**Radiation-belt science satellite**

**Who needs it and why**
- Space-physics institutes want particles, fields and waves measured together inside the radiation belts.
- The product is a spinning satellite with solar wings, sensor masts and wire antennas, which all open out in orbit.

**Science goals**
- Spin at 7.5 rpm and stay steady without constant control.
- Carry six particle instruments of 6 kg each, looking sideways so that the spin sweeps the sky.
- Hold two magnetic sensors at least 4 m from the spin axis, with nothing magnetic near them.
- Carry two crossed pairs of wire antennas, at least 28 m from tip to tip.

**Power and propellant**
- At least 700 W with the sun along the spin axis; 28 V supply.
- At least 17 kg of hydrazine at 22 bar, which must never freeze (+2 °C).

**Launch**
- Launch mass at most 400 kg.
- Folded, it fits a cylinder 2.0 m across and 2.7 m high, with nothing below the separation plane.
- It stands on a 937 clamp-band adapter: flange 945.26 mm across, lip 5.72 mm, flank 15°, register 876.3 mm.
- Loads: 5 g sideways on the whole craft, 8.5 g sideways on the filled tank.
- No single electrical fault may keep a wing shut, or open one on the launcher.

**Environment**
- Vacuum, heavy radiation, long eclipses, and charging by the belts' electrons.

**Making and cost**
- One craft a year, from a small spacecraft workshop.
- Simple forming tools only; no moulds or press tools.
- A small clean-room team assembles it with hand tools.
- A premium product: reliability comes before cost, but one-off tooling must stay small.

---

**1. What the brief demands**

Cells that face the sun give about 380 W/m² (28% of 1,361), so 700 W needs 1.84 m². At 5 g sideways, 350 kg pushes with 17.2 kN. The spin axis must also have the largest inertia, or the craft will tumble.

**2. Four wings, because the body is tall**

The body is 1,000 mm square, with its top deck at 1,760. Cells on that deck alone would give at most 380 W.

Two long wings could supply the power, but a wing along x adds almost equally to the inertia about z and about y. It can hardly lift z above y. Wings along both axes can.

- Wide wings (x): one panel each, 1,515 × 945 mm.
- Narrow wings (y): two panels each, 895 × 712 mm.
- Cells: 1,208 of 28 × 40 mm and 504 of 32 × 60 mm, together 2.3 m².

**3. Folding above the separation plane**

A wide wing's yoke hangs down the wall and its panel folds up again. The hinge axis then lies 45 mm above the separation plane.

The narrow yoke is too long for that. From a root 785 mm high and 580 mm out to its panel hinge at 1,775, it would end 410 mm below the plane. Folded upward, it would run into the front instruments, which stand up to 194 mm out of their wall. So it folds as a Z: a short neck goes up and the legs come down. A wire loop from a 38 mm radius pulley to a 19 mm sheave turns the legs 180° while the neck turns 90°.

**4. Hinges that need no motor**

Motors would add at least ten drives for one movement, so springs open the wings and viscous dampers slow them.

- Panel hinges: a line's two springs still give 0.91 N m at the latch. Latch pins, cable and spin take about 0.17 N m; bush friction is still to be measured.
- Roots: 3.7 N m folded and 1.5 N m open. The damper gives 4 N m at 1 rpm, which holds a wide wing's root to about 6°/s.
- Pins are stainless steel in dry PTFE-lined bushes, since oil would leave in vacuum.
- One hinge of each line floats 1.1 mm each way, so that heat doesn't jam it.

**5. Holding and releasing the wings**

Fourteen stacks of cups and cones hold the folded wings, each drawn together by an aramid tie at 2 kN. Every release unit has two knives, fed from separate boards, and either cuts the tie.

Six ties go first, then the last eight together. All four wings are thus freed at once, so the firing order never leaves one pair out alone. Each knife circuit is switched on both sides.

If the boards shared a power unit, a computer or a chain of relays, one open fault there would keep every wing shut. So each board is fed by the battery on its own wall and commanded by the transponder beside it, which has its own decoder. On each board three relays lie in series, held open by two separation switches and a pair of arming contacts that serve that board alone.

**6. Masts and wires**

Rigid booms of 4 m would need several folds on walls that the wings already cover. A coilable glass-fibre lattice fits a canister 345 mm long and pushes itself out with 40 N.

- Its lanyard runs on a 29.5 mm radius, so the winch needs 1.2 N m; the gear motor is rated 3.5 N m. Its worm is the brake.
- Tips are laminate with titanium screws, so nothing round the sensors is magnetic.
- Each wire spool holds 48 turns at a mean radius of 53 mm: 16 m.
- A 37 g tip weight pulls 0.36 N at full length (0.037 × 0.617 × 15.8). That is little, so a pinch-roller feeder pushes the wire out.

**7. Body and launch load path**

Walls and decks have 0.61 mm aluminium skins on a 25 mm honeycomb core, at about 5 kg/m². A solid plate as stiff in bending would be 13 mm thick and weigh 36 kg/m².

The 945.26 mm launch ring is one piece, so that lip, register and top face run true. Four cleats join it to aluminium blocks in the walls. With the centre of mass taken 0.78 m above the ring, a cleat carries 17.2 × 0.78 / 0.88 = 15 kN. Six M8 screws at 14 kN preload and 0.2 friction hold 17 kN, and two dowels back them.

**8. Propellant that stays warm**

The 400 mm titanium sphere holds 32 litres: room for 19 kg of hydrazine and its pressure gas, with a rubber diaphragm between them. At 22 bar its 2.28 mm wall sees 2.2 × 198 / (2 × 2.28) = 96 MPa.

A thin titanium skirt carries it and leaks about 5 W to a deck near −70 °C. The same skirt in aluminium would leak about 50 W, more than the tank's 30 W of heaters. Four 3 N thrusters are canted 25°; two together give 0.9 N m to change the spin.

**9. Making**

- *Skins, pads and flat rings:* laser cut; panels are bonded on flat tables.
- *Corner posts:* one extruded section serves all eight.
- *Yokes:* sawn aluminium tube, coped and welded. Carbon tube is lighter but needs bonded joints and cure tooling. Hinge seats are milled after welding, and cross tubes, root bars and legs have 3 mm vents.
- *Fittings, hinge leaves and card boxes:* milled from solid.
- *Caps, pins, cones and housings:* turned.
- *Tank halves:* spun over one mandrel.
- *Bought:* cells, mirror tiles, honeycomb, lattices, gear motors, dampers, latches, release units, valves, thrusters and electronic units.

**10. Cables**

Wing cables follow the yokes, cross each hinge near its axis and plug into the wall. One 79-contact connector on a riser joins bus and instrument module, where a hand can reach it. Motor and release boards sit behind at least 4.7 mm of aluminium, except at their sockets, before the walls are counted. Cells lie on insulating film; bonded metal pieces outside are earthed by conductive epoxy.

**11. Assembly and service**

1. Dowel and bolt the cleats to the ring; add the base deck.
2. Fit valves, thrusters, pipes, tank and shear panels.
3. Put up the walls with their units, and the corner posts.
4. Plug in the harness through the open top, then fit the bus deck.
5. Build the instrument module, stack it, join the trunk plug and close the top deck.
6. Fit mast tips, wings and wire weights.
7. Wind in the masts, then fold and tie the wings; the wide ones cover the masts' mouths.

With the wing open, a release unit comes out when its stand or cone is unscrewed from the wall. Fill valves are reached inside the ring, and the arming plug sits above a folded wing.

**12. Check against the brief**

- *700 W:* to be tested. The cells are rated for 36 V × 22.6 A = 814 W when new; ageing and the masts' thin shadows on the wide wings eat into this. Together they may take 14%. Their share at the end of the mission must be worked out before release, and for that the buyer must say how long it lasts.
- *28 V supply:* met by the power unit's 28 V output; only the transponders and release boards run on the batteries' 25.9 V.
- *Steady spin at 7.5 rpm:* to be tested; spin inertia is estimated at 1.3 times the next. About 10 kg of brass balances the craft.
- *Six instruments:* met for number and place, three each on the front and back walls. Neighbouring heads and the wings block part of their views, so the sweep of the sky is to be tested.
- *Sensors 4 m out:* met, 4.7 m. Magnetic cleanliness: to be tested.
- *Wires 28 m tip to tip:* met, 31.6 m when fully out.
- *17 kg of hydrazine at 22 bar:* met on volume, as it fills 17 litres and the turned-over diaphragm leaves room for about 20; pressure proof to be tested.
- *No freezing:* to be tested; thermostats hold +10 °C or more.
- *400 kg:* to be tested by weighing. The launch budget is 350 kg, but a tally of the pieces is estimated at 377 kg dry, 396 kg when fuelled. It leaves out the cables: some 170 m at about 30 g/m add 5 kg. That makes 401 kg with the full 19 kg of hydrazine, and 399 kg with the 17 kg asked for, so weight must be saved before release. The welded aluminium wings are the first place to save.
- *Folded room:* met; panel corners lie 828 mm from the axis (1,000 allowed) and the antenna ends at 2,370 mm (2,700 allowed). Nothing passes the separation plane.
- *937 adapter:* met; the ring is drawn with the 945.26 mm flange, 5.72 mm lip, 15° flank and 876.3 mm register.
- *5 g and 8.5 g:* to be tested; hand calculation covers only the cleats and the tank's bolts and skirt. At 401 kg a cleat would carry 17.4 kN, just more than its screws hold by friction, and the dowels would begin to bear. Even alone they would press on the cleat with only 17,400 / (2 × 8 × 13.8) = 79 MPa, against a yield of 240 MPa. The rest of the structure has yet to be calculated at that weight.
- *Single electrical faults:* to be tested. No one fault opens a wing on the launcher, and either knife frees a tie. A tie's two knives share no battery, decoder, board, relay or switch, only the shells of the arming plug and the trunk plug, so a part that fails open stops one knife and leaves the other. But the 28 V knives run on the batteries: at 21 V, with seven cells down to 3 V, a knife draws 0.45 A and gets 9.5 W instead of 16.8 W. It must be shown to cut at that voltage. The separate chains add about 0.4 kg besides their cables; bores in the wide arms' ends save as much, since a full tank leaves nothing to spare below 400 kg.
- *Long eclipses:* to be tested; two 50 Ah batteries at 25.9 V store 2.6 kWh.
- *Vacuum, radiation and charging:* to be tested.
- *Simple tooling:* met, with one extrusion die and one spinning mandrel.
- *Assembly with hand tools:* missed in part; the fuel pipes are welded in place, and the wings need a weight-relief rig. Screwed pipe joints would need only spanners, but add places where hydrazine can leak. So a question to the buyer, to be answered before release: may the team use a pipe welder and this rig?
- *Cost, and one craft a year:* not costed; parts and working hours must be added up, which will also show whether a small workshop can keep that pace.

Other weak spots: a mast is stiff only when fully out, and it can't leave until its wide wing has opened. How far the spin bends it on its way out is still to be calculated.

design.py (build123d, millimetres) builds the pieces and their assembly, and ends with product, the parts list, where each made piece names the folder of its shop programs. Its other words: bodies: what moves as one, the first standing still; joins: how the copies of a body hold; joints: a tree, each at 0 in the pose drawn; stops: copies that meet at the end of a range; couples: gears, screws, belts and cables; springs: their two ends; cables: drawn only; order: each copy with the way it comes from, and how far; show: about six seconds of the product at work; spins: how it spins; yearly: how many are made in a year; spec: the ratings, loads, sizes and flows of such a product; drives: what moves each axis; tools: tool points with their payload; balances: it walks, flies, swims or balances. Part 1 of 6:

FILE: design.py
"""Spin-stabilised radiation-belt satellite with four solar wings, two coilable masts and four wire antennas, all deployed."""

import math
from collections import Counter
from functools import cache
from itertools import accumulate
from typing import NamedTuple

from build123d import *


# Body
HALF, HEIGHT = 500, 1760  # spin axis to the walls' outer faces; separation plane to the top deck
SKIN, CORE = 0.61, 25  # sandwich of walls and decks
WALL = CORE + 2 * SKIN
INNER = HALF - WALL
FOOT_Z, WALL_Z, SEAM_Z = 25, 110, 1020  # the posts' feet, the walls' lower edge, the joint between bus and instrument module
RING_H = 118
BASE_Z, BUS_DECK_Z, DECK_Z = RING_H + WALL, 1010, 1056  # upper faces of the inner decks
ROOF_Z = HEIGHT - WALL
POST_FACE, POST_CHAMFER, POST_W, POST_FLANGE, POST_BACK, POST_WALL = 44, 25, 80, 8, 57, 3
POST_DEPTH = (POST_BACK + WALL + POST_FLANGE) / math.sqrt(2)  # from the body's corner to the post's inner face
CORNER = HALF * math.sqrt(2)
WALL_HALF = HALF - POST_FACE - 0.5
SCREW_U, SCREW_PITCH, SEAM_SCREW_H = 434, 120, (25, 65)  # the walls' screws into the posts; a close pair on each side of the seam passes the module's load on
BUS_SCREW_Z = (*range(155, 900, SCREW_PITCH), *[SEAM_Z - h for h in SEAM_SCREW_H])
MODULE_SCREW_Z = (*[SEAM_Z + h for h in SEAM_SCREW_H], *range(1260, 1700, SCREW_PITCH))
BASE_SCREW_U, DECK_SCREW_U, ROOF_SCREW_U = (-300, -150, 150, 300), (-220, 220), (-260, 260)
BASE_NOTCH, DECK_NOTCH, TRUNK_D = 65, 112, 80  # the decks' cut corners and the harness hole
RISER_D, RISER_TOP = 63.5, 1290  # a tube on the bus deck holds the trunk socket above the module's units, with room for a hand all round
SHEAR_Y, SHEAR_HALF, SHEAR_SCREW_U = 255, 240, (-170, 170)
WAY_D, FEED_WAY_D, GROMMET_WALL = 16, 30, 2  # cable holes
INSERT_D, HEAVY_D, POTTING = 14, 22, 0.2  # potted inserts for M5 and M8
FIT_W, FIT_L, FIT_T, FIT_UP_W, FIT_UP_T, FIT_H = 54, 44, 12, 30, 10, 66  # module joint fitting
FIT_BOLT_U, FIT_BOLT_V, FIT_SCREW_H, FIT_GUIDE_D = 32, 18, (30, 54), 6.6
HOIST_D, HOIST_Z = 12.5, 1700  # the sling's four pins go through the module's posts

# Launch ring: 937 clamp-band interface, machined in one piece from a seamless ring
RING_D, RING_LIP, RING_TAPER, RING_SLOPE, REGISTER_D, REGISTER_H = 945.26, 5.72, 10, 15, 876.3, 2.5  # the band's lip and flank, and the seat of the adapter's spigot
RING_BORE, RING_FOOT_T, RING_KEY = 836, 12.7, (8, 447, 8)  # the hole for the adapter's clocking pin: across, radius, depth
RING_SHOULDER = RING_LIP + RING_TAPER * math.tan(math.radians(RING_SLOPE))
WEB_D, WEB_T, SLOTS, SLOT_ANGLE, SLOT_Z, SLOT_H = 910, 5, 16, 18, 46, 26
SLOT_SAW_D, SLOT_SAW_R = 63, 464  # the windows are sawn from outside: the saw, and the circle that its middle follows
RING_TOP_BORE, RING_TOP_T, RING_BOLT_R, DECK_BOLT_ANGLES = 815, 14, 440, (25, 45, 65)
SEPARATION_R, SEPARATION_ANGLE = 428, 6  # three switches on each side: one for the power unit, and one for each release board
PULL_AWAY_AT, PULL_AWAY_D, PULL_AWAY_NOSE, PULL_AWAY_Z = (90, 340), 50.8, 38, 14  # two sockets on tubes inside the ring bring ground power and tests to the folded craft

# Four cleats stand on the ring, metal on metal, and take the launch load from solid blocks in the walls
# At 5 g sideways a cleat carries 15 kN: its six wall screws hold 17 kN by friction before the dowels bear, and prying leaves 10 kN on a ring bolt, half of its proof load
CLEAT_L, CLEAT_FOOT, CLEAT_H, CLEAT_T, CLEAT_RIB_U, CLEAT_RIB_T, CLEAT_FILLET = 220, 72, 96, 14, 61, 8, 8
CLEAT_ANGLES, CLEAT_U, CLEAT_ROWS, CLEAT_DOWEL_D = (-12, -4, 4, 12), 96, (32, 82), 8
ANCHOR_H, ANCHOR_WINDOW, ANCHOR_WINDOW_U = 80, (31, 56, 7), (-66.5, -29.5, 29.5, 66.5)

# Mirror tiles
TILE_U, TILE_V, TILE_GAP, TILE_T, TILE_COLUMNS = 41, 40, 6, 0.5, 22
BUS_TILE_Z, BUS_TILE_ROWS, MODULE_TILE_Z, MODULE_TILE_ROWS = 155, 22, 1220, 13
RIBBON = 2  # the conductive strip that links tiles, or cells

# Wings: sizes along a wing count from the spin axis
WIDE_Z, NARROW_Z, ROOT_R = 940, 785, 580
WING_SKIN = 0.46
TUBE_WALL = 1.6
VENT_D, RIM_VENT_PITCH = 3, 150  # air leaves closed tubes and the rimmed cores by the wings' undersides, in welding and in the ascent
WIDE_IN, WIDE_OUT, WIDE_W, WIDE_T, RIM = 1590, 3105, 945, 38.1, 19.05
WIDE_CORE = WIDE_T - 2 * WING_SKIN
WIDE_HINGE_R, WIDE_SEAT, ARM_Y, ELBOW_R, BRANCH_ANGLE = 1475, 30, 320, 1225, 65  # the arms fold so that the panel's bare spots meet the knobs
STEM_D, BARREL_D, BRANCH_D, ARM_D, WIDE_CROSS_D, SLEEVE_WALL = 101.6, 107.95, 76.2, 69.85, 57.15, 3.1
BARREL_R0, BARREL_R1, BRANCH_START, BRANCH_END, SOCKET = 930, 1150, 25, 140, 40
NODE_R = ELBOW_R - ARM_Y / math.tan(math.radians(BRANCH_ANGLE))
DIAGONAL_L = ARM_Y / math.sin(math.radians(BRANCH_ANGLE)) - BRANCH_END + SOCKET
ARM_END_R, WIDE_CROSS_R, CAP_T, SPIGOT = 1350, 1420, 6, 12
HORN_LAP, HORN_BORE, HORN_BORE_L = 65, 26, 85  # the arms' outer ends belong to the panel, and lap under it
WIDE_CELL, WIDE_PITCH, WIDE_CELLS, WIDE_BAND = (28, 40), (39.5, 52.5), (18, 17), 70
WIDE_SPOT = (13, 7)  # column from the band, and row from the middle, of the bare spots: the inner two for launch ties, the outer two for the weight-relief rig
NARROW_IN, NARROW_L, NARROW_W, NARROW_CORE, NARROW_GAP = 1817, 895, 712, 15, 132
NARROW_T = NARROW_CORE + 2 * WING_SKIN
NOTCH_W, NOTCH_L, NOTCH_RUN = 590, 130, 30
YOKE_HINGE_R, PANEL_HINGE_R, YOKE_HINGE_Y, PANEL_HINGE_Y = 1775, NARROW_IN + NARROW_L + NARROW_GAP / 2, 280, 245
NARROW_CELL, NARROW_PITCH, NARROW_CELLS, NARROW_FIRST = (32, 60), (48, 80), (17, 4), (38, 65)
CELL_T = 0.5
FILM_T, FILM_GAP = 0.1, 4  # insulating film between cells and skin, and its room round bushes and tangs
DIODE, WIDE_DIODE_Y, NARROW_DIODE, CELL_WAY_D = (60, 40, 12), 250, 190, 12  # blocking diodes under each panel's bare band, and the hole for the cells' leads
BAR_R, BAR_D, BAR_L, BAR_WALL, LEG_D, LEG_ANGLE, CROSS_R, CROSS_D = 778, 63.5, 196, 2.4, 57.15, 9, 1270, 44.45
BAR_CAP_L, NECK_SEAT, TIMING_HOLE = 82, 16, 18  # the legs hinge under the bar's caps
NECK_W, NECK_H, NECK_WALL, GUSSET, GUSSET_T = 76.2, 38.1, 2.4, 50, 4.76
SLEEVE_R, SLEEVE_D, SLEEVE_L, LEG_END_R = 1565, 63.5, 120, 1660
KNOB_D, KNOB_H, KNOB_REACH, ELBOW_KNOB_REACH, EAR_W, EAR_T, KNOB_LINER_D, KNOB_LINER_H = 64, 48, 85, 78, 44, 12.7, 40, 30

# Hold-downs. Folded, a wing lies on stacks of cups and cones, each with a tie along its axis from a release unit on the wall to the outermost panel.
# Wide wing: two stacks through the knobs, two through the panel's bare band. Narrow wing: two on the bright cones, one through the neck and the bands.
PAD, PAD_T, PAD_SCREW, CONE_D, CONE_TOP_D, CONE_H, RELEASE_D, RELEASE_H = 110, 4.76, 42, 84, 66, 56, 36, 36
CONE_PILOT_D, CONE_SCREW_R = 44, 30
STAND_FOOT_D, STAND_FOOT_T, STAND_D, STAND_TOP_D, STAND_SCREW, STAND_H = 75, 5, 44, 26, 21, 51
CUP_D, CUP_H, CUP_GAP, TIE_BORE, TIE_THREAD_L = 18, 4, 0.5, 6.8, 18  # cones of 90 degrees, whose flanks alone bear
KICK_D, KICK_WIRE, KICK_SEAT_D, KICK_SEAT = 8.6, 1.1, 8.8, 12.5  # a spring in each cup, 12 long when free, which the cone presses to 9: 23 N to part them
TIE_BUSH_D, TIE_HEAD_D, TIE_HEAD_H = 20, 24, 2
NARROW_CONE, NECK_TIE_Z, BAND_TIE_Y = (210, 280), 890, 160  # across the wall, and height
UMBILICAL_AT, UMBILICAL_H = (190, 230), 46  # capped sockets for tests with the wings open

# Panel hinges: the axis is y, the wing runs along x and folds toward +z
KNUCKLE, TANG_T, TANG_W, HEEL, LEAF_BACK = 16, 10, 28, 16.5, 38
FORK_HALF, FORK_GAP, TONGUE_HALF, TONGUE_GAP, FORK_WEB_Z = 33.5, 25.6, 24.5, 18, 5.5
SHORT_LEAF, LONG_LEAF, LEAF_END = (56, 76), (80, 100), 10  # screws from the axis, and the tang beyond the last
PIN_D, PIN_PLAY, CLIP_D, CLIP_T, GROOVE_W, GROOVE_END = 8, 0.04, 6, 0.7, 7, 33
PIN_HEAD_D, PIN_HEAD_H, LEAD_IN = 12, 12, 0.4
COIL_R, COIL_WIRE, COIL_PITCH, COILS, COIL_LEG, PRELOAD = 13, 2.2, 2.3, 14, 28, 135  # 0.46 N m open; 1.07 N m and 1090 MPa folded
# A line's two springs give 0.91 N m at the latch. Against them: two 8 N pins on dry film 0.03, the cable 0.1, and 0.04 from the 2 rpm at which the wings open
LATCH_Y, LATCH_L, LATCH_PIN_D, LATCH_STROKE, LATCH_PLAY = 21.25, 22, 3.5, 3, 0.3
HINGE_FLAT, HINGE_SET_Y, HINGE_DAMPER_D, DAMPER_POST = 3.2, 29.5, 30, (26, -11)  # the pin's flat and set screw; the damper's arm on the tongue (x, z)
HINGE_FLOAT = FORK_GAP - TONGUE_HALF  # a line's second hinge has bushes without flanges, and floats so far each way: 70 K between panel and yoke
BLOCK_L, BLOCK_W = 80, 30  # solid between a panel's skins, under each hinge
PLUG_BACK, PLUG_FLAT = 20, 90  # a yoke's end lies so far from the hinge axis; its flat begins there

# Root hinges: the same frame, folding toward -z
BRACKET_W, BRACKET_H, BRACKET_T, BRACKET_SCREW = 190, 100, 12, ((78, 35), (40, 42.5))
LUG_R, LUG_IN, LUG_OUT, FLOOR_X, BACK_POCKET = 35, 40, 60, 33, 30
ROOT_HALF, ROOT_GAP, ROOT_KNUCKLE, ROOT_WEB_X, ROOT_END_X, ROOT_PIN_D = 38.9, 24, 32, 24, 46, 12
ROOT_COIL_R, ROOT_WIRE, ROOT_PITCH, ROOT_COILS, ROOT_LEG, ROOT_PRELOAD = 16, 3.5, 3.9, 10, 44, 60  # 1.5 N m open, 3.7 folded
LOCK_R, LOCK_PIN_D, LOCK_STROKE, LOCK_SPACER = 22, 8, 8, (24, 16.5, 5.5)
LOCK_THREAD, LOCK_PITCH, LOCK_THREAD_L, LOCK_AF, LOCK_HEX_H, LOCK_KNOB_D, LOCK_KNOB_H = 16, 1.5, 26, 19, 8, 31, 29  # index plunger M16 x 1.5
DAMPER_D, DAMPER_EAR, DAMPER_T, DAMPER_FLANGE, TAIL_D, SWITCH_AT = 47, 28, 10, 1.6, 8, (30, 19)
SET_Y = (ROOT_GAP + ROOT_HALF) / 2
LOOM_DROP, SADDLE_U, SADDLE_H = 68, 50, 18  # the wing's cable is plugged into the wall so far under the root axis, after a saddle that grips it
WING_THREAD, WING_PLUG_D, WING_PLUG_H, TRUNK_THREAD, TRUNK_PLUG_D, TRUNK_PLUG_H = 18, 24, 22, 50, 60, 62  # round connectors with coupling nuts

# A narrow wing folds as a Z: its neck goes up the wall and its legs come down again, so that all of it stays above the separation plane.
# A wire loop from a fixed pulley at the root to a sheave of half its size turns the legs through twice the neck's angle
NECK_HINGE_R = BAR_R + sum(SHORT_LEAF) / 2
PULLEY_R, SHEAVE_R, TIMING_D, TIMING_GROOVE, TIMING_RIM = 38, 19, 1.5, 4, 1.5  # to the wire's middle
PULLEY_BODY_D, SHEAVE_FLANGE_D, SHEAVE_FLANGE_T, SHEAVE_L, SHEAVE_Y = 66, 66, 3, 13, FORK_HALF + 0.5
PULLEY_NIPPLE, SHEAVE_NIPPLES = 135, (160, 220)  # the holes in which the wires' ends are potted. The lower wire lies 203 degrees round the sheave open and 23 folded; the upper 29 and 209
TENSIONER_D, TENSIONER_L, TENSIONER_AT = 8, 50, 120  # in the lower wire, so far along it from the pulley

# Masts
MAST_Z, MAST_ROOT, TIP_R, TIP_D, TIP_L, TIP_BASE, TIP_FLOOR, TIP_WALL, TIP_EDGE = 1560, 280, 4715, 152, 130, 30, 10, 3, 14
TIP_WAIST = (12, 24, 7)  # from, to, depth
TIP_SPIGOT, TIP_SCREWS = 12, (90, 210, 330)
LATTICE_R, LONGERON, BAY, BAYS = 65, (2, 4), 98, 44  # flat longerons, 2 thick toward the axis: coiled, they are strained 1.5% and push with 40 N
PIVOT_H, PIVOT_W, PIVOT_FOOT, PIVOT_PIN, PIVOT_SCREW_R, PIVOT_SPIGOT, FOOT_DEPTH = 12, 9, 7.5, 2, 54, 5, 6  # on which their ends lie down
SPACER_T, SPACER_HUB, SPACER_ARC, SPACER_HOLE = 3, 15, 62, 6
CAN_D, CAN_WALL, CAN_MOUTH = 177.8, 3.2, 625
CAN_FLANGE_D, CAN_FLANGE_T, CAN_SCREW, CAN_PLATE_T, CAN_PLATE = 230, 6.35, 72, 9.53, (190, 230)
MAST_LEAD = (46, 42)  # the sensor's cable
MAST_STROKE = TIP_R + TIP_L - CAN_MOUTH  # until the tip is flush with the canister
STOWED_Z = TIP_R - MAST_STROKE - MAST_ROOT  # room for the coil: 45 spacers and both pivots take 167
TIP_CONE, TIP_PLAY, TIP_SEAT, TIP_GUIDE = 5, 0.25, (-10, 30), (100, 115)  # the wound-in tip lies in a conical seat and a guide ring, from and to along it
PULLER_THREAD, PULLER_D, PULLER_L, PULLER_NOSE, PULLER_PIN, PULLER_STROKE, PULLER_WAY = 10, 18, 40, 11, 6, 6.5, (0, MAST_Z - 155)  # its launch lock, a pin in its waist

# Winches of masts and wires: the line runs along x, the spool turns about y
WINCH_T, WINCH_HALF, AXIS_H, MOTOR_SIDE, BEARING_SIDE = 3.04, 80, 58, -47, 39
WINCH_SCREWS = [(x, y) for x in (-62, 62) for y in (-30, 26)]
CHEEK = [(-WINCH_HALF, 0), (WINCH_HALF, 0), (WINCH_HALF, 20), (32, 88), (-50, 88), (-WINCH_HALF, 20)]
MOTOR_SCREWS = [(x, y) for x in (-35, 13) for y in (-15, 15)]
DRUM_D, DRUM_W, SPOOL_D, SPOOL_W, SHAFT_D, SHAFT_START, HUB_SET, SPOOL_SET_Y = 58, 56, 100, 66, 18, -46.5, 5.5, -22
WIRE_DRUM_W, WIRE_SPOOL_D, WIRE_FLANGE_T, WIRE_HUB_D = 16.4, 170, 4, 40  # twelve layers of four turns hold 16 m, 8 under the rim; the fleet angle is 2 degrees
SPOOL_SLOT = (136, 29)  # the wire spool dips through frame and deck
LINE_R, LANYARD_R = 53, 29.5  # the wire's middle layer; the lanyard's only one
LEAD_D, LEAD_Y = 4, 25  # the line's end goes in through drum and shaft, and the wire's on to the slip ring
HOUSING_D, HOUSING_T, HOUSING_PILOT, HOUSING_SCREW = 52, 12, 24, 20
BEARING_BORE, BEARING_D, BEARING_W = 10, 19, 5  # ball bearing 6800
COUNTER_L, COUNTER_SHAFT, COUNTER_FLAT, COUNTER_FLANGE = 28, 8, 3.5, 4

# Wire antennas
WIRE_Z, WIRE_TIP, WIRE_D, WIRE_LENGTH = 1152, 6900, 4, 15000  # a limp braid round a fine strand, which the spool strains by 0.2%: it takes no set
WINCH_R, LINER_D, LINER_SEAT, LINER_BORE, LINER_IN = 380, 8, 8.2, 6, 570
FEEDER_R, FEEDER = 560, (40, 44, WIRE_Z - DECK_Z + 16)  # pinch rollers that keep the wire taut on its spool and feed it into the liner
NOZZLE_D, NOZZLE_L, NOZZLE_THREAD, NOZZLE_SHANK = 54, 70, 16, 60
NOZZLE_R = CORNER - POST_CHAMFER / math.sqrt(2)
WEIGHT_D, WEIGHT_L = 12, 40  # the 37 g tip weight: 0.16 N as drawn, and 0.36 N at full length
WIRE_OUT = WIRE_TIP - WEIGHT_L - NOZZLE_R - NOZZLE_L

# Instruments: across their wall, and height
GOLD_AT, DRUM_AT, WHITE_AT, SCANNER_AT = (-290, 1395), (25, 1420), (340, 1485), (-340, 1630)
HEAD_SCREW, HEAD_FLOOR, HEAD_WALL, SNOUT_HOLE, HEAD_SPIGOT = 48, 10, 4, 70, 4
GOLD_AF, GOLD_H, GOLD_BORE, GOLD_FLOOR, GOLD_LID, GOLD_NOTCH = 190, 100, 156, 12, 12.7, (34, 14, 22)
WHITE_D, WHITE_H, EYE_D, EYE_H, EYE_BOSS_D, EYE_BOSS_H, SLIT = 160, 108, 140, 28, 104, 26, (76, 10, 20, 30)
DRUM_BASE_D, DRUM_BASE_H, COLLAR_D, COLLAR_H, GRID_D, GRID_H, HAT_D, HAT_H, DRUM_BORE = 180, 108, 208, 20, 196, 22, 204, 44, 172
BACK_HEAD_D, BACK_HEAD_H = 164, 60
ENTRANCE_D, ENTRANCES, GRID_ENTRANCE_Z, BACK_ENTRANCE_Z = 10, range(0, 360, 15), 12, 44  # where particles come in
GOLD_SLITS, GOLD_SAW_D, GOLD_SAW_R = range(0, 360, 60), 90, 105  # a sawn slit in each flat leaves three quarters of the way round open
GOLD_ENTRANCE_Z, TOP_HAT_GAP = GOLD_H / 2, 10  # each analyser's own entrance gap lies level with its head's openings
SCANNER_W, SCANNER_H, BAFFLE_D, BAFFLE_L = 140, 50, 76, 56
FEED_AT, FEED_BOX, SUN_AT, SUN_UNIT, ARMING_AT, ARMING_UNIT = (145, 1635), (76, 70, 50), (205, 1420), (110, 50, 38), (0, 1165), (50, 40, 24)
BACK_SUN_AT = (-135, 1620)  # a second sun sensor, above the folded narrow wing
ASPECT_AT, ASPECT_D, ASPECT_L, ASPECT_ANGLE = (423, 1165), 50.8, 100, 45  # the grey arm beside the front right nozzle; the attitude magnetometer lies in its end
ASPECT_FOOT, ASPECT_SCREW, ASPECT_WAY, ASPECT_SENSOR = (80, 96, 3.04), 38, -16, (47.4, 40)

# Top deck
DIPLEXER_AT, DIPLEXER_BOX, DISH_BOX_AT, DISH_BOX, COVER_END = (-130, 8), (180, 84, 58), (-370, -350), (230, 100, 56), 18
DISH_AT, DISH_D, DISH_Z, DISH_H, STALK_D, COAX_D, COAX_H = (-358, -385), 158, 1948, 24, 15.875, 11, 32
DISH_DEPTH, PATCH_D, PATCH_T, LOWER_PATCH_AT = 6, 110, 4, (0, -135)  # one radiator in the dish, and one under the base deck for the other half of the sky
COAX_ARCHES = (((-400, -20, 1840), (-3, -1, 0)), ((-423, -161, 1845), (-3, 1, 0)))  # the crown of each white cable, and its way there
FOOT_D, ROD_FOOT_D, ROD_FOOT_H, ROD_D, ROD_WALL, COLLAR_Z, ROD_COLLAR_D, ROD_COLLAR_H, ANTENNA_TOP, ELEMENT_D = 56, 28, 140, 22.225, 3, 2110, 44, 24, 2370, 26
ROD_SCREW, ROD_SOCKET, ELEMENT_Z, DIPLEXER = 20, 30, COLLAR_Z + ROD_COLLAR_H - 10, (100, 50, 40)
ELEMENT_SPIGOT, STALK_BOSS, STALK_SEAT, DIPLEXER_WAY = (16, 50), (30, 15), 13, (DIPLEXER_AT[0] + 61, DIPLEXER_AT[1])

# Propulsion
TANK_D, TANK_T, TANK_Z, BOSS_D, GIRTH_D, GIRTH_T = 400, 2.28, 482, 20, 456, 3.04
# The tank stands on a thin titanium skirt in two halves, between which the pipes pass. At 8.5 g sideways the worst of its 14 bolts pulls 0.6 kN on an insert that holds 1.7
SKIRT_R, SKIRT_T, SKIRT_ANGLE, SKIRT_BOLT_ANGLES = 218, 1.21, 132, range(-60, 61, 20)
SKIRT_FOOT_W, SKIRT_FOOT_T, SKIRT_FOOT_H, SKIRT_LAND, SKIRT_THREAD = 20, 15, 19.05, 2, 9  # the bolts lie in line with the skirt; it is welded to a thin land, away from their threads
BEAD_T, BEAD_D, DIAPHRAGM_T, DIAPHRAGM_DEPTH = 3, 356, 1.5, 155
SEAT_DROP, SEAT_T, SHIM_T, CLAMP_D, CLAMP_BORE, CLAMP_SCREW_R, CLAMP_TAP = 40, 9.53, 2.28, 380, 340, 184, 5.8  # the bead lies well away from the closing weld
CLAMP_EDGE, SEAT_EDGE = 2, 3  # the diaphragm rolls over these radii
NIPPLE_L, SIEVE_D, SIEVE_R, SIEVE_T = 25, 1.5, 1.8, 2.5  # a boss ends flush inside the shell, in four holes too small to cut the diaphragm
GAS_R, FILL_HOLE = 250, 24
TANK_BAR = 22
VALVE, VALVE_PORT_R, PORT_DEPTH, PIPE_D, PIPE_WALL, PIPE_BEND, PIPE_RISE = (180, 120, 50), 75, 10, 6.35, 0.9, 20, 48
INLET_H, FEED_LOOP = 25, (150, 40)  # out and down: the tank's outlet pipe is a loop, so that the skirt alone carries the tank
THRUSTER_R, THRUSTER_ANGLE, THRUSTER_SCREW, THRUSTER_HOLE, THRUSTER_CANT = 360, 18, 32, 44, 25
FILL_AT = {"gas": (GAS_R, 0), "fuel": (-THRUSTER_R, 0)}
THRUSTER_ANGLES = (THRUSTER_ANGLE, 180 - THRUSTER_ANGLE, 180 + THRUSTER_ANGLE, -THRUSTER_ANGLE)

# Thermal control. The tiled bus walls and the base deck run near -70 C, so they are lined with blankets, and units and valves stand on insulating washers.
# At +15 C the inside then loses about 220 W: the units give 160, and thermostats switch on the rest from 165 W of heaters.
# A valve's foot, with its titanium screw, passes 0.018 W/K. At +10 C the valve module loses 6 W of its heater's 10, a thruster or fill valve 3 of 5, and the tank's skirt 5 of 30.
BLANKET_T, BLANKET_U, BLANKET_Z, DECK_BLANKET, WASHER, VALVE_WASHER = 2.5, 410, (228, 978), (780, 480), (15, 5.5, 3), (15, 5.5, 6)
VALVE_Z = BASE_Z + VALVE_WASHER[2]
HEATER_T, HEATER_BAND, HEATER_LEAD, BLANKET_HOLE, BLANKET_HEM, WRAP_D, WRAP_START = 0.5, (120, 180), (8, 150), 90, 15, 12, 16

# Electronics
LARGE_UNIT, SMALL_UNIT, BATTERY, UNIT_FOOT, UNIT_EAR = (240, 200, 130), (170, 130, 70), (270, 240, 140), 4, 16
LARGE_AT, BATTERY_AT, RADIO_AT, RELEASE_AT = (170, 520), (-170, 565), (170, 700), (190, 450)
BUS_SOCKET_ROWS, SOCKET_ROW = {"Power unit": 4, "Computer": 2, "Attitude unit": 2, "Data recorder": 2}, 28  # these units' sockets look up at the bus's open top
VALVE_DRIVER = (140, 90, 50)
PROCESSOR_Y, SMALL_Y, MOTOR_BOX_X = 175, 375, 290
CARD, CARD_T, CARD_SCREW = (160, 100), 1.6, (75, 45)  # Eurocard, IEC 60297
CARD_BOX, CARD_ROOM, CARD_FLOOR, CARD_LEDGE, CARD_LEDGE_Z, LID_T, LID_SCREW = (186, 126, 38), (170, 116), 5, 17, 11, 4.76, (89, 45)  # with the walls, 6 mm of shielding all round
CARD_SOCKET_X, CARD_SOCKET_Z, CARD_PORT, CARD_SOCKET_SCREW = (-42, 42), 26, (56.5, 11.5, 2.5), 31.75  # two 37-way D sockets, IEC 60807, shut its ports
CARD_PLUG_X, CARD_PLUG_Y = (-55, -33, -11, 11, 33, 55), 38  # supply, commands, outputs
RELAY, RELAY_U, RELAY_Y = (26, 26, 13), (-45, 0, 45), -10  # on the release boards
LANE, BELT_Z, TRUNK_Z, LOFT_Z, LOFT_Y = 278, 315, 835, 1235, 70  # the harness: round the shear panels, in to the trunk, over the instrument deck on each side of the riser
NUTATION_R, NUTATION_Z = 120, 820
BALANCE, BALANCE_SCREW, BALANCE_AT = (150, 101.6, 25.4), 55, [(357, z) for z in (1348, 1500, 1652)]  # inside the right wall: they centre the spin axis and set it upright

PITCH = {3: 0.5, 4: 0.7, 5: 0.8, 6: 1.0, 8: 1.25, 10: 1.5, 16: 2.0}
CLEAR = {3: 3.4, 4: 4.5, 5: 5.5, 6: 6.6, 8: 9}
SUNK_HEAD, SUNK = 2.24, 0.2  # ISO 10642: the head in diameters, and how far it lies under the face
X, Y, Z = Vector(1, 0, 0), Vector(0, 1, 0), Vector(0, 0, 1)
UP, DOWN = (Align.CENTER, Align.CENTER, Align.MIN), (Align.CENTER, Align.CENTER, Align.MAX)
CUT = Mode.SUBTRACT
QUARTERS = (0, 90, 180, 270)


def tan(degrees):
    return math.tan(math.radians(degrees))


def polar(radius, degrees):
    return radius * math.cos(math.radians(degrees)), radius * math.sin(math.radians(degrees))


def corners(u, v, about=(0, 0)):
    return [(about[0] + i * u, about[1] + j * v) for i in (-1, 1) for j in (-1, 1)]


def facing(point, way, x_dir=None):
    """The place at a point whose z axis runs along way."""
    return Plane(origin=point, z_dir=way, x_dir=x_dir).location


# Features

def block(x0, x1, y0, y1, z0, z1, mode=Mode.ADD):
    with Locations(((x0 + x1) / 2, (y0 + y1) / 2, (z0 + z1) / 2)):
        Box(abs(x1 - x0), abs(y1 - y0), abs(z1 - z0), mode=mode)


def peg(d, length, points, way=Z, mode=Mode.ADD):
    with Locations(*[facing(p, way) for p in points]):
        Cylinder(d / 2, length, align=UP, mode=mode)


def drill(d, depth, points, way=-Z):
    peg(d, depth, points, way, CUT)


def tap(d, depth, points, way=-Z):
    """A blind tapped hole, with its core three pitches deeper."""
    drill(d, depth, points, way)
    drill(d - PITCH[d], depth + 3 * PITCH[d], points, way)


def lead_in(d, mouth, way):
    """Chamfers the mouth of a bore that runs along way."""
    with Locations(facing(mouth, way)):
        Cone(d / 2 + LEAD_IN, d / 2, LEAD_IN, align=UP, mode=CUT)


def countersink(d, mouths, way=-Z):
    r = SUNK_HEAD * d / 2 + SUNK
    with Locations(*[facing(p, way) for p in mouths]):
        Cone(r, 1, r - 1, align=UP, mode=CUT)


def arc_slot(radius, angle, width, middles=(0,), mode=Mode.ADD):
    """In a sketch: slots that follow a circle about the origin, each through this angle."""
    for middle in middles:
        with BuildLine(mode=Mode.PRIVATE):
            arc = CenterArc((0, 0), radius, middle - angle / 2, angle)
        SlotArc(arc, width, mode=mode)


def round_about(radius, z, angles):
    """Mouth and way of holes that point at the z axis."""
    return [((*polar(radius, a), z), -Vector(*polar(1, a), 0)) for a in angles]


def drill_round(d, depth, radius, z, angles):
    for mouth, way in round_about(radius, z, angles):
        drill(d, depth, [mouth], way)


def turn(*profile, mode=Mode.ADD):
    """Revolves corners (radius, z) about z."""
    with BuildSketch(Plane.XZ, mode=Mode.PRIVATE) as section:
        Polygon(*profile, align=None)
    revolve(section.sketch, Axis.Z, mode=mode)


def prism(outline, thickness, plane=Plane.XY, mode=Mode.ADD):
    with BuildSketch(plane, mode=Mode.PRIVATE) as face:
        Polygon(*outline, align=None)
    extrude(face.sketch, thickness, dir=plane.z_dir, mode=mode)


def slab(length, width, radius, z0, z1, mode=Mode.ADD, at=(0, 0)):
    with BuildSketch(Plane.XY.offset(z0), mode=Mode.PRIVATE) as face:
        with Locations(at):
            RectangleRounded(length, width, radius)
    extrude(face.sketch, z1 - z0, mode=mode)


def tube(d, wall, x0, x1):
    peg(d, x1 - x0, [(x0, 0, 0)], X)
    drill(d - 2 * wall, x1 - x0, [(x0, 0, 0)], X)


def mitre(x, angle):
    """Cuts off what lies beyond an upright plane through x, turned by angle about z."""
    with Locations(Pos(x, 0, 0) * Rot(0, 0, angle)):
        Box(400, 400, 400, align=(Align.MIN, Align.CENTER, Align.CENTER), mode=CUT)


def cope(d, x, angle=90):
    """Hollows a tube's end for another of diameter d, whose axis crosses at x and at this angle."""
    way = Vector(*polar(1, angle), 0)
    drill(d, 400, [Vector(x, 0, 0) - way * 200], way)


def at_z(points, z):
    return [(u, v, z) for u, v in points]


# Sandwich panels. The outer or upper face is z = 0. Inserts: through (a screw passes), top and under (tapped from that face), edge (u, v, the way it faces).

class Panel(NamedTuple):
    outline: list
    through: list = []
    top: list = []
    under: list = []
    edge: list = []
    heavy: list = []
    windows: list = []
    ways: list = []  # cable holes, each with its grommet
    slots: list = []  # for the wire spools: middle, and the way that each runs
    blocks: list = []  # under hinges: where each meets the edge, and the way that it runs in
    anchors: list = []  # solid blocks for the ring's cleats
    skin: float = SKIN
    core: float = CORE
    mid: float = 0  # a wall's middle above the separation plane


def rectangle(u, v):
    return [(-u, -v), (u, -v), (u, v), (-u, v)]


def octagon(half, cut):
    return [(-half + cut, -half), (half - cut, -half), (half, -half + cut), (half, half - cut), (half - cut, half), (-half + cut, half), (-half, half - cut), (-half, -half + cut)]


def turned_by(point, degrees):
    v = Vector(*point, 0).rotate(Axis.Z, degrees)
    return v.X, v.Y


def base_outline():
    """An octagon, notched round the four cleats."""
    side = [(INNER, BASE_NOTCH - INNER), (INNER, -CLEAT_L / 2 - 1), (INNER - CLEAT_FOOT - 1, -CLEAT_L / 2 - 1)]
    return [turned_by(p, a) for a in QUARTERS for p in side + [(x, -y) for x, y in side[::-1]]]


def unit_screws(size, about=(0, 0), angle=0):
    """The feet of a box of electronics; a narrow one has two."""
    u, v = size[0] / 2 + UNIT_EAR / 2, size[1] / 2 - 15
    feet = corners(u, v) if size[1] > 60 else [(-u, 0), (u, 0)]
    return [(about[0] + a, about[1] + b) for a, b in (turned_by(foot, angle) for foot in feet)]


def cover_screws(size, about=(0, 0), angle=0):
    return [(about[0] + a, about[1] + b) for a, b in (turned_by((s * (size[0] - COVER_END) / 2, s * (size[1] - COVER_END) / 2), angle) for s in (-1, 1))]


def pad_screws(about=(0, 0)):
    return [(about[0] + s * PAD_SCREW, about[1] + s * PAD_SCREW) for s in (-1, 1)]


def stand_screws(about=(0, 0)):
    return corners(STAND_SCREW, STAND_SCREW, about)


def bracket_screws(about=(0, 0)):
    return [p for u, v in BRACKET_SCREW for p in corners(u, v, about)]


def wall_panel(z0, z1, **features):
    mid = (z0 + z1) / 2
    return Panel(rectangle(WALL_HALF, (z1 - z0) / 2), mid=mid, **{kind: [(p[0], p[1] - mid, *p[2:]) for p in points] for kind, points in features.items()})


BUS_WALL_SCREWS = [(u, z) for u in (-SCREW_U, SCREW_U) for z in BUS_SCREW_Z] + [(u, BASE_Z - WALL / 2) for u in BASE_SCREW_U]
ANCHOR_Z = RING_H + sum(CLEAT_ROWS) / 2
ANCHOR_SCREWS, ANCHOR_DOWELS = [(u, RING_H + h - ANCHOR_Z) for u in (-CLEAT_U, 0, CLEAT_U) for h in CLEAT_ROWS], [(-CLEAT_U, 0), (CLEAT_U, 0)]
BUS_DECK_SCREWS = [(u, BUS_DECK_Z - WALL / 2) for u in DECK_SCREW_U]
MODULE_WALL_SCREWS = [(u, z) for u in (-SCREW_U, SCREW_U) for z in MODULE_SCREW_Z] + [(u, DECK_Z - WALL / 2) for u in DECK_SCREW_U]
NARROW_CONES, UMBILICALS = ([(s * u, z) for s in (-1, 1)] for u, z in (NARROW_CONE, UMBILICAL_AT))
LARGE_PLACES = [(s * LARGE_AT[0], LARGE_AT[1]) for s in (-1, 1)]
HEADS = (GOLD_AT, DRUM_AT, WHITE_AT)
CAN_SCREWS = corners(CAN_SCREW, CAN_SCREW, (0, MAST_Z))
RING_SCREWS = [polar(RING_BOLT_R, a + b) for a in QUARTERS for b in DECK_BOLT_ANGLES]
SHEAR_SCREWS = [(u, y) for u in SHEAR_SCREW_U for y in (-SHEAR_Y, SHEAR_Y)]
DIAGONALS = [a + 45 for a in QUARTERS]
SKIRT_SIDES, SKIRT_BOLTS = (90, 270), [polar(SKIRT_R, a) for a in SKIRT_BOLT_ANGLES]
TANK_BOLTS = [turned_by(p, a) for a in SKIRT_SIDES for p in SKIRT_BOLTS]
FLANGE_SCREWS = [(0, -THRUSTER_SCREW), (0, THRUSTER_SCREW)]
VALVE_FEET = unit_screws(VALVE) + [turned_by((THRUSTER_R, v), a) for a in THRUSTER_ANGLES for u, v in FLANGE_SCREWS] + [(x, y + v) for x, y in FILL_AT.values() for u, v in FLANGE_SCREWS]
PULL_AWAYS = [PULL_AWAY_AT, turned_by(PULL_AWAY_AT, 180)]
ASPECT_SCREWS, ASPECT_HOLE = [(ASPECT_AT[0], ASPECT_AT[1] + s * ASPECT_SCREW) for s in (-1, 1)], (ASPECT_AT[0] + ASPECT_WAY, ASPECT_AT[1])
NUTATION_SCREWS = [(s * (NUTATION_R + 20), NUTATION_Z) for s in (-1, 1)]
BALANCE_SCREWS = [(u, z + s * BALANCE_SCREW) for u, z in BALANCE_AT for s in (-1, 1)]
ROD_SCREWS = [(0, -ROD_SCREW), (0, ROD_SCREW)]
DECK_UNITS = {"Mission processor": (LARGE_UNIT, (0, PROCESSOR_Y)), "Wave receiver": (LARGE_UNIT, (0, -PROCESSOR_Y)), "Magnetometer unit": (SMALL_UNIT, (0, SMALL_Y)), "Mission recorder": (SMALL_UNIT, (0, -SMALL_Y))}


def switch_way(root_z):
    hand = 1 if root_z == WIDE_Z else -1
    return hand * SWITCH_AT[0], root_z + hand * SWITCH_AT[1]


def bus_wall(root_z, pads, stands, units):
    return wall_panel(WALL_Z, SEAM_Z, through=BUS_WALL_SCREWS + BUS_DECK_SCREWS, anchors=[(0, ANCHOR_Z)], under=[p for size, at in units for p in unit_screws(size, at)],
                      top=bracket_screws((0, root_z)) + [p for at in pads for p in pad_screws(at)] + [p for at in stands for p in stand_screws(at)],
                      windows=[(0, root_z - LOOM_DROP, WAY_D)], ways=[(*at, WAY_D) for at in (switch_way(root_z), *pads, *stands)])


def module_wall(through=(), **features):
    return wall_panel(SEAM_Z, ROOF_Z, through=MODULE_WALL_SCREWS + list(through), edge=[(u, ROOF_Z, 90) for u in ROOF_SCREW_U], **features)


def deck_edges(places):
    return [(*turned_by((INNER, u), a), a) for a in QUARTERS for u in places]


def wide_knob(s):
    x, y = polar(ELBOW_KNOB_REACH, 90 + BRANCH_ANGLE / 2)
    return ELBOW_R + x, s * (ARM_Y + y)


WIDE_L = WIDE_OUT - WIDE_IN
WIDE_MID = (WIDE_IN + WIDE_OUT) / 2
INNER_MID = NARROW_IN + NARROW_L / 2
OUTER_MID = 2 * PANEL_HINGE_R - INNER_MID

# The ties' axes, on each thing that they pass. Folding mirrors a place about its hinge
KNOB_STANDS = [(wide_knob(s)[1], WIDE_Z + ROOT_R - wide_knob(s)[0]) for s in (-1, 1)]
BAND_STANDS = [(s * BAND_TIE_Y, WIDE_Z + ROOT_R - (2 * WIDE_HINGE_R - WIDE_MID)) for s in (-1, 1)]
WIDE_TIES = [(2 * WIDE_HINGE_R - (WIDE_Z + ROOT_R - z) - WIDE_MID, u) for u, z in KNOB_STANDS + BAND_STANDS]
RIG_POINTS = [(-u, v) for u, v in WIDE_TIES[:2]]
NECK_STANDS, NECK_TIE_R = [(0, NECK_TIE_Z)], ROOT_R + NECK_TIE_Z - NARROW_Z
LEG_TIE_R = 2 * NECK_HINGE_R - (ROOT_R + NARROW_CONE[1] - NARROW_Z)
NARROW_TIES = [(2 * YOKE_HINGE_R - r - INNER_MID, v) for r, v in ((LEG_TIE_R, -NARROW_CONE[0]), (LEG_TIE_R, NARROW_CONE[0]), (2 * NECK_HINGE_R - NECK_TIE_R, 0))]
NARROW_EDGE = [(-NARROW_L / 2, -NOTCH_W / 2), (NOTCH_L - NARROW_L / 2, -NOTCH_W / 2), (NOTCH_L + NOTCH_RUN - NARROW_L / 2, -NARROW_W / 2), (NARROW_L / 2, -NARROW_W / 2)]
BLOCK_START = NARROW_IN - YOKE_HINGE_R  # from a short hinge's axis
BLOCK_SCREWS = [(x - BLOCK_START, 0) for x in SHORT_LEAF]
SHEAR_H = BUS_DECK_Z - WALL - BASE_Z
FEEDER_FOOT = FEEDER[1::-1]

PANELS = {
    "Bus face": bus_wall(NARROW_Z, NARROW_CONES, NECK_STANDS, [(LARGE_UNIT, at) for at in LARGE_PLACES]),
    "Bus side": bus_wall(WIDE_Z, UMBILICALS, KNOB_STANDS + BAND_STANDS, [(BATTERY, BATTERY_AT), (SMALL_UNIT, RADIO_AT), (CARD_BOX, RELEASE_AT)]),
    "Sensor wall": module_wall([p for at in HEADS for p in corners(HEAD_SCREW, HEAD_SCREW, at)], windows=[(*at, SNOUT_HOLE) for at in HEADS], top=ASPECT_SCREWS, ways=[(*ASPECT_HOLE, WAY_D)]),
    "Back wall": module_wall([p for at in HEADS for p in corners(HEAD_SCREW, HEAD_SCREW, at)], windows=[(*at, SNOUT_HOLE) for at in HEADS],
                             top=unit_screws(ARMING_UNIT, ARMING_AT) + unit_screws(SUN_UNIT, BACK_SUN_AT, 90), ways=[(*ARMING_AT, WAY_D), (*BACK_SUN_AT, WAY_D)]),
    "Left wall": module_wall(corners(HEAD_SCREW, HEAD_SCREW, SCANNER_AT) + cover_screws(FEED_BOX, FEED_AT), under=CAN_SCREWS, top=unit_screws(SUN_UNIT, SUN_AT, 90),
                             windows=[(0, MAST_Z, CAN_D + 1.2), (*SCANNER_AT, SNOUT_HOLE)], ways=[(*FEED_AT, FEED_WAY_D), (*SUN_AT, WAY_D), (*PULLER_WAY, WAY_D)]),
    "Right wall": module_wall(under=CAN_SCREWS + BALANCE_SCREWS, windows=[(0, MAST_Z, CAN_D + 1.2)], ways=[(*PULLER_WAY, WAY_D)]),
    "Base deck": Panel(base_outline(), through=SHEAR_SCREWS, heavy=RING_SCREWS + TANK_BOLTS, edge=deck_edges(BASE_SCREW_U), top=VALVE_FEET,
                       windows=[(*polar(THRUSTER_R, a), THRUSTER_HOLE) for a in THRUSTER_ANGLES] + [(*at, FILL_HOLE) for at in FILL_AT.values()] + [(*at, PULL_AWAY_D + POTTING) for at in PULL_AWAYS],
                       ways=[(0, s * THRUSTER_R, WAY_D) for s in (-1, 1)] + [(*LOWER_PATCH_AT, WAY_D)]),
    "Bus deck": Panel(octagon(INNER, DECK_NOTCH), through=SHEAR_SCREWS, edge=deck_edges(DECK_SCREW_U), windows=[(0, 0, RISER_D + POTTING)]),
    "Instrument deck": Panel(octagon(INNER, DECK_NOTCH), edge=deck_edges(DECK_SCREW_U), ways=[(0, 0, TRUNK_D)], slots=[(*polar(WINCH_R, a), a) for a in DIAGONALS],
                             top=[turned_by((WINCH_R + x, y), a) for a in DIAGONALS for x, y in WINCH_SCREWS] + [p for size, at in DECK_UNITS.values() for p in unit_screws(size, at)]
                             + [p for s in (-1, 1) for p in unit_screws(CARD_BOX, (s * MOTOR_BOX_X, 0), 90)] + [p for a in DIAGONALS for p in unit_screws(FEEDER_FOOT, polar(FEEDER_R, a), a + 90)]),
    "Top deck": Panel(octagon(HALF, POST_CHAMFER), ways=[(0, 0, WAY_D), (*DIPLEXER_WAY, WAY_D)],
                      through=[turned_by((HALF - WALL / 2, u), a) for a in QUARTERS for u in ROOF_SCREW_U] + ROD_SCREWS + cover_screws(DIPLEXER_BOX, DIPLEXER_AT) + cover_screws(DISH_BOX, DISH_BOX_AT, 90)),
    "Shear panel": Panel(rectangle(SHEAR_HALF, SHEAR_H / 2), mid=BASE_Z + SHEAR_H / 2, edge=[(u, s * SHEAR_H / 2, s * 90) for u in SHEAR_SCREW_U for s in (-1, 1)],
                         under=[(u, z - BASE_Z - SHEAR_H / 2) for u, z in NUTATION_SCREWS + unit_screws(VALVE_DRIVER, (0, NUTATION_Z))]),
    "Wide panel": Panel(rectangle(WIDE_L / 2 - RIM, WIDE_W / 2 - RIM), skin=WING_SKIN, core=WIDE_CORE,
                        top=RIG_POINTS, windows=[(*at, TIE_BUSH_D + POTTING) for at in WIDE_TIES], ways=[(0, WIDE_DIODE_Y, CELL_WAY_D)], blocks=[(RIM - WIDE_L / 2, s * ARM_Y, 0) for s in (-1, 1)]),
    "Narrow panel": Panel(NARROW_EDGE + [(x, -y) for x, y in NARROW_EDGE[::-1]], skin=WING_SKIN, core=NARROW_CORE,
                          windows=[(*at, TIE_BUSH_D + POTTING) for at in NARROW_TIES], ways=[(NARROW_DIODE, 0, CELL_WAY_D)],
                          blocks=[(u, s * v, angle) for u, v, angle in ((-NARROW_L / 2, YOKE_HINGE_Y, 0), (NARROW_L / 2, PANEL_HINGE_Y, 180)) for s in (-1, 1)]),
}


@cache
def make_skin(name):
    panel = PANELS[name]
    hinge_screws = [(u + polar(x, angle)[0], v) for u, v, angle in panel.blocks for x, y in BLOCK_SCREWS]
    anchor_holes = [(u + x, v + y) for u, v in panel.anchors for x, y in ANCHOR_SCREWS + ANCHOR_DOWELS]
    with BuildPart() as skin:
        with BuildSketch():
            Polygon(*panel.outline, align=None)
            for d, points in ((CLEAR[5], panel.through + panel.top + panel.under + hinge_screws), (CLEAR[8], panel.heavy + anchor_holes), *[(d, [(u, v)]) for u, v, d in panel.windows + panel.ways]):
                if points:
                    with Locations(*points):
                        Circle(d / 2, mode=CUT)
            for u, v, angle in panel.slots:
                with Locations((u, v)):
                    RectangleRounded(*SPOOL_SLOT, 2, rotation=angle, mode=CUT)
        extrude(amount=panel.skin)
    return skin.part


@cache
def make_core(name):
    panel = PANELS[name]
    with BuildPart() as core:
        with BuildSketch():
            Polygon(*panel.outline, align=None)
            for d, points in ((INSERT_D + POTTING, panel.through + panel.top + panel.under), (HEAVY_D + POTTING, panel.heavy), *[(d, [(u, v)]) for u, v, d in panel.windows + panel.ways]):
                if points:
                    with Locations(*points):
                        Circle(d / 2, mode=CUT)
            for u, v, angle in panel.blocks:
                with Locations((u, v)):
                    Rectangle(2 * BLOCK_L + POTTING, BLOCK_W + POTTING, mode=CUT)
            for at in panel.anchors:
                with Locations(at):
                    Rectangle(CLEAT_L + POTTING, ANCHOR_H + POTTING, mode=CUT)
            for u, v, angle in panel.slots:
                with Locations((u, v)):
                    RectangleRounded(*SPOOL_SLOT, 2, rotation=angle, mode=CUT)
        extrude(amount=panel.core)
        for u, v, angle in panel.edge:
            drill(INSERT_D + POTTING, CORE, [(u, v, panel.core / 2)], -Vector(*polar(1, angle), 0))
    return core.part


def spool_insert(d, length):
    """An insert's blank; the potting keys into its waist."""
    r, waist = d / 2, (length / 2 - 3, length / 2 + 3)
    turn((0, 0), (r, 0), (r, waist[0]), (r - 2, waist[0]), (r - 2, waist[1]), (r, waist[1]), (r, length), (0, length))


@cache
def make_through_insert(d=INSERT_D, screw=5):
    with BuildPart() as insert:
        spool_insert(d, CORE)
        drill(CLEAR[screw], CORE, [(0, 0, CORE)])
    return insert.part


@cache
def make_tapped_insert(length=CORE):
    with BuildPart() as insert:
        spool_insert(INSERT_D, length)
        drill(5, NARROW_CORE, [(0, 0, length)])
        drill(5 - PITCH[5], length, [(0, 0, length)])  # vents
    return insert.part


@cache
def make_hinge_block(height):
    with BuildPart() as piece:
        block(0, BLOCK_L, -BLOCK_W / 2, BLOCK_W / 2, 0, height)
        drill(5, NARROW_CORE, at_z(BLOCK_SCREWS, height))
        drill(5 - PITCH[5], height, at_z(BLOCK_SCREWS, height))  # vents
    return piece.part

@cache
def make_anchor_block():
    with BuildPart() as piece:
        Box(CLEAT_L, ANCHOR_H, CORE, align=UP)
        for u in ANCHOR_WINDOW_U:
            slab(*ANCHOR_WINDOW, 0, CORE, CUT, (u, 0))
        drill(CLEAR[8], CORE, at_z(ANCHOR_SCREWS, CORE))
        drill(CLEAT_DOWEL_D, CORE, at_z(ANCHOR_DOWELS, CORE))
    return piece.part


def field(size, places, links, thickness, holes=(), squares=(), hexagons=()):
    """Tiles or cells at places, the strips (u0, u1, v0, v1) that link them, and what is trimmed out of them."""
    with BuildPart() as sheet:
        with BuildSketch() as layout:
            faces = [Pos(u, v) * Face.make_rect(*size) for u, v in places]
            add(faces + [Pos((a + b) / 2, (c + d) / 2) * Face.make_rect(b - a, d - c) for a, b, c, d in links])
            trims = [Pos(u, v) * Face(Wire.make_circle(d / 2)) for u, v, d in holes] + [Pos(u, v) * Face.make_rect(w, h) for u, v, w, h in squares]
            trims += [Pos(u, v) * Face(Wire.make_polygon([polar(r, a) for a in range(30, 360, 60)])) for u, v, r in hexagons]
            if trims:
                add(trims, mode=CUT)
        extrude(layout.faces().sort_by(SortBy.AREA)[-1], thickness, dir=Z)
    return sheet.part


def strips(grid, size, every):
    """Links along each row's upper edge, and between rows in some columns. grid: (column, row) to place."""
    w, h = size[0] / 2, size[1] / 2
    along = [(u + w - 1, grid[i + 1, j][0] - w + 1, v + h - RIBBON, v + h) for (i, j), (u, v) in grid.items() if (i + 1, j) in grid]
    across = [(u - w, u - w + RIBBON, v + h - 1, grid[i, j + 1][1] - h + 1) for (i, j), (u, v) in grid.items() if (i, j + 1) in grid and (i % every == 0 or (i - 1, j) not in grid or (i - 1, j + 1) not in grid)]
    return along + across


def tiles(name, first, rows, bare, holes=(), squares=(), hexagons=()):
    """The mirror tiles of a wall. bare: (u0, u1, z0, z1) where the black skin shows."""
    mid, size = PANELS[name].mid, (TILE_U - TILE_GAP, TILE_V - TILE_GAP)
    grid = {(i, j): ((i - (TILE_COLUMNS - 1) / 2) * TILE_U, first + j * TILE_V) for i in range(TILE_COLUMNS) for j in range(rows)}
    grid = {key: (u, z - mid) for key, (u, z) in grid.items() if not any(a < u < b and c < z < d for a, b, c, d in bare)}
    holes = [(u, v, 11) for u, v in PANELS[name].through] + [(u, z - mid, d) for u, z, d in holes]
    holes += [(u + x, v + y, d) for u, v in PANELS[name].anchors for d, points in ((16, ANCHOR_SCREWS), (10, ANCHOR_DOWELS)) for x, y in points]
    return field(size, grid.values(), strips(grid, size, 5), TILE_T, holes, [(u, z - mid, w, h) for u, z, w, h in squares], [(u, z - mid, r) for u, z, r in hexagons])


@cache
def make_face_tiles():
    return tiles("Bus face", BUS_TILE_Z, BUS_TILE_ROWS, [(-165, 123, 695, 900)], [(*at, STAND_FOOT_D + 2) for at in NECK_STANDS], squares=[(*cone, PAD + 2, PAD + 2) for cone in NARROW_CONES])


@cache
def make_side_tiles():
    return tiles("Bus side", BUS_TILE_Z, BUS_TILE_ROWS, [(-123, 123, 815, SEAM_Z), (-HALF, -246, 0, 295), (246, HALF, 0, 295)],
                 [(*at, STAND_FOOT_D + 2) for at in KNOB_STANDS + BAND_STANDS], [(*at, PAD + 4, PAD + 2) for at in UMBILICALS])


@cache
def make_front_tiles():
    bare = [(-369, -328, 1640, HEIGHT), (-164, -82, 1400, 1440), (-164, -123, 1240, 1280), (-123, -82, 1320, 1360), (287, HALF, 0, 1360), (246, 287, 0, 1280), (246, 287, 1320, 1360)]
    return tiles("Sensor wall", MODULE_TILE_Z, MODULE_TILE_ROWS, bare, [(*DRUM_AT, DRUM_BASE_D + 2), (*WHITE_AT, WHITE_D + 2)], hexagons=[(*GOLD_AT, GOLD_AF / math.sqrt(3) + 1)])


@cache
def make_back_tiles():
    return tiles("Back wall", MODULE_TILE_Z, MODULE_TILE_ROWS, [], [(*at, BACK_HEAD_D + 2) for at in HEADS], [(*BACK_SUN_AT, SUN_UNIT[1] + 2, SUN_UNIT[0] + 2 * UNIT_EAR + 2)])


MAST_WALL_BARE = [(-HALF, HALF, 0, 1280), (-HALF, -287, 0, 1320), (-123, HALF, 1480, HEIGHT), (164, HALF, 0, HEIGHT)]


@cache
def make_left_tiles():
    return tiles("Left wall", MODULE_TILE_Z, MODULE_TILE_ROWS, MAST_WALL_BARE, [(0, MAST_Z, CAN_D + 4), (*PULLER_WAY, WAY_D + 2)], [(*SCANNER_AT, SCANNER_W + 2, SCANNER_W + 2)])


@cache
def make_right_tiles():
    return tiles("Right wall", MODULE_TILE_Z, MODULE_TILE_ROWS, MAST_WALL_BARE, [(0, MAST_Z, CAN_D + 4), (*PULLER_WAY, WAY_D + 2)])


@cache
def make_wide_cells():
    """One half of a wide panel's cells, from the band outward."""
    columns, rows = WIDE_CELLS
    grid = {(i, j): (WIDE_BAND / 2 + (i + 0.5) * WIDE_PITCH[0], j * WIDE_PITCH[1]) for i in range(columns) for j in range(-(rows // 2), rows // 2 + 1)}
    grid = {(i, j): p for (i, j), p in grid.items() if not (abs(j) == WIDE_SPOT[1] and i - WIDE_SPOT[0] in (0, 1))}
    grid = {key: (u - (WIDE_PITCH[0] - WIDE_CELL[0]) / 2, v) for key, (u, v) in grid.items()}
    return field(WIDE_CELL, grid.values(), strips(grid, WIDE_CELL, columns), CELL_T)


@cache
def make_narrow_cells():
    columns, rows = NARROW_CELLS
    across = sorted(s * (NARROW_FIRST[1] + j * NARROW_PITCH[1]) for j in range(rows) for s in (-1, 1))
    grid = {(i, j): (NARROW_FIRST[0] + i * NARROW_PITCH[0] - NARROW_L / 2, v) for i in range(columns) for j, v in enumerate(across)}
    grid = {key: (u, v) for key, (u, v) in grid.items() if not (abs(v) > NOTCH_W / 2 and key[0] < 3) and not (key[0] in (2, 3) and abs(abs(v) - NARROW_CONE[0]) < NARROW_CELL[1] / 2)}
    return field(NARROW_CELL, grid.values(), strips(grid, NARROW_CELL, columns), CELL_T)


@cache
def make_film(name):
    """It covers a wing panel's face, but for its bushes and the tangs that are screwed to it."""
    panel = PANELS[name]
    with BuildPart() as film:
        with BuildSketch():
            Polygon(*panel.outline, align=None)
            for u, v, d in panel.ways + [(u, v, INSERT_D) for u, v in panel.top] + [(u, v, TIE_HEAD_D + FILM_GAP) for u, v, d in panel.windows]:
                with Locations((u, v)):
                    Circle(d / 2, mode=CUT)
            for u, v, angle in panel.blocks * (panel.core == NARROW_CORE):
                with Locations((u, v)):
                    Rectangle(2 * (SHORT_LEAF[1] + LEAF_END - BLOCK_START + FILM_GAP), TANG_W + 2 * FILM_GAP, mode=CUT)
        extrude(amount=FILM_T)
    return film.part


@cache
def make_deck_blanket():
    panel = PANELS["Base deck"]
    with BuildPart() as blanket:
        with BuildSketch():
            Rectangle(*DECK_BLANKET)
            arc_slot(SKIRT_R, SKIRT_ANGLE, SKIRT_FOOT_W + 2, SKIRT_SIDES, CUT)
            for u, v, d in panel.ways + panel.windows + [(u, v, VALVE_WASHER[0] + 1) for u, v in panel.top]:
                with Locations((u, v)):
                    Circle(d / 2, mode=CUT)
        extrude(amount=BLANKET_T)
    return blanket.part


@cache
def make_wall_blanket(name):
    panel = PANELS[name]
    with BuildPart() as blanket:
        block(-BLANKET_U, BLANKET_U, *[z - panel.mid for z in BLANKET_Z], 0, BLANKET_T)
        drill(WASHER[0] + 1, BLANKET_T, at_z(panel.under, BLANKET_T))
        drill(WAY_D + 4, BLANKET_T, [(u, v, BLANKET_T) for u, v, d in panel.ways + panel.windows])
    return blanket.part


def rim_vents(length):
    """Mouths and way of the holes in the wall toward the core, and of those in the underside."""
    count = length // RIM_VENT_PITCH
    along = [(k - (count - 1) / 2) * RIM_VENT_PITCH for k in range(count)]
    return [([(x, -RIM / 2, 0) for x in along], Y), ([(x, 0, -WIDE_T / 2) for x in along], Z)]


@cache
def make_rim(length):
    """The core vents through it; the glue stops short of each hole."""
    with BuildPart() as rim:
        block(-length / 2, length / 2, -RIM / 2, RIM / 2, -WIDE_T / 2, WIDE_T / 2)
        block(-length / 2, length / 2, TUBE_WALL - RIM / 2, RIM / 2 - TUBE_WALL, TUBE_WALL - WIDE_T / 2, WIDE_T / 2 - TUBE_WALL, CUT)
        mitre((length - RIM) / 2, -45)
        mitre((RIM - length) / 2, 225)
        for mouths, way in rim_vents(length):
            drill(VENT_D, TUBE_WALL, mouths, way)
    return rim.part


# Frame

def post_section():
    """Outline and hollow of a corner post. The body's corner is the origin; the walls lie on the two flanges."""
    back = WALL + POST_FLANGE
    half = [(0, -POST_CHAMFER), (0, -POST_FACE), (-WALL, -POST_FACE), (-WALL, -POST_W), (-back, -POST_W), (-back, -POST_BACK)]
    hollow = [(-POST_WALL, -POST_CHAMFER - 1.5), (-POST_WALL, POST_WALL - POST_FACE), (-39, POST_WALL - POST_FACE)]
    return [side + [(y, x) for x, y in side[::-1]] for side in (half, hollow)]
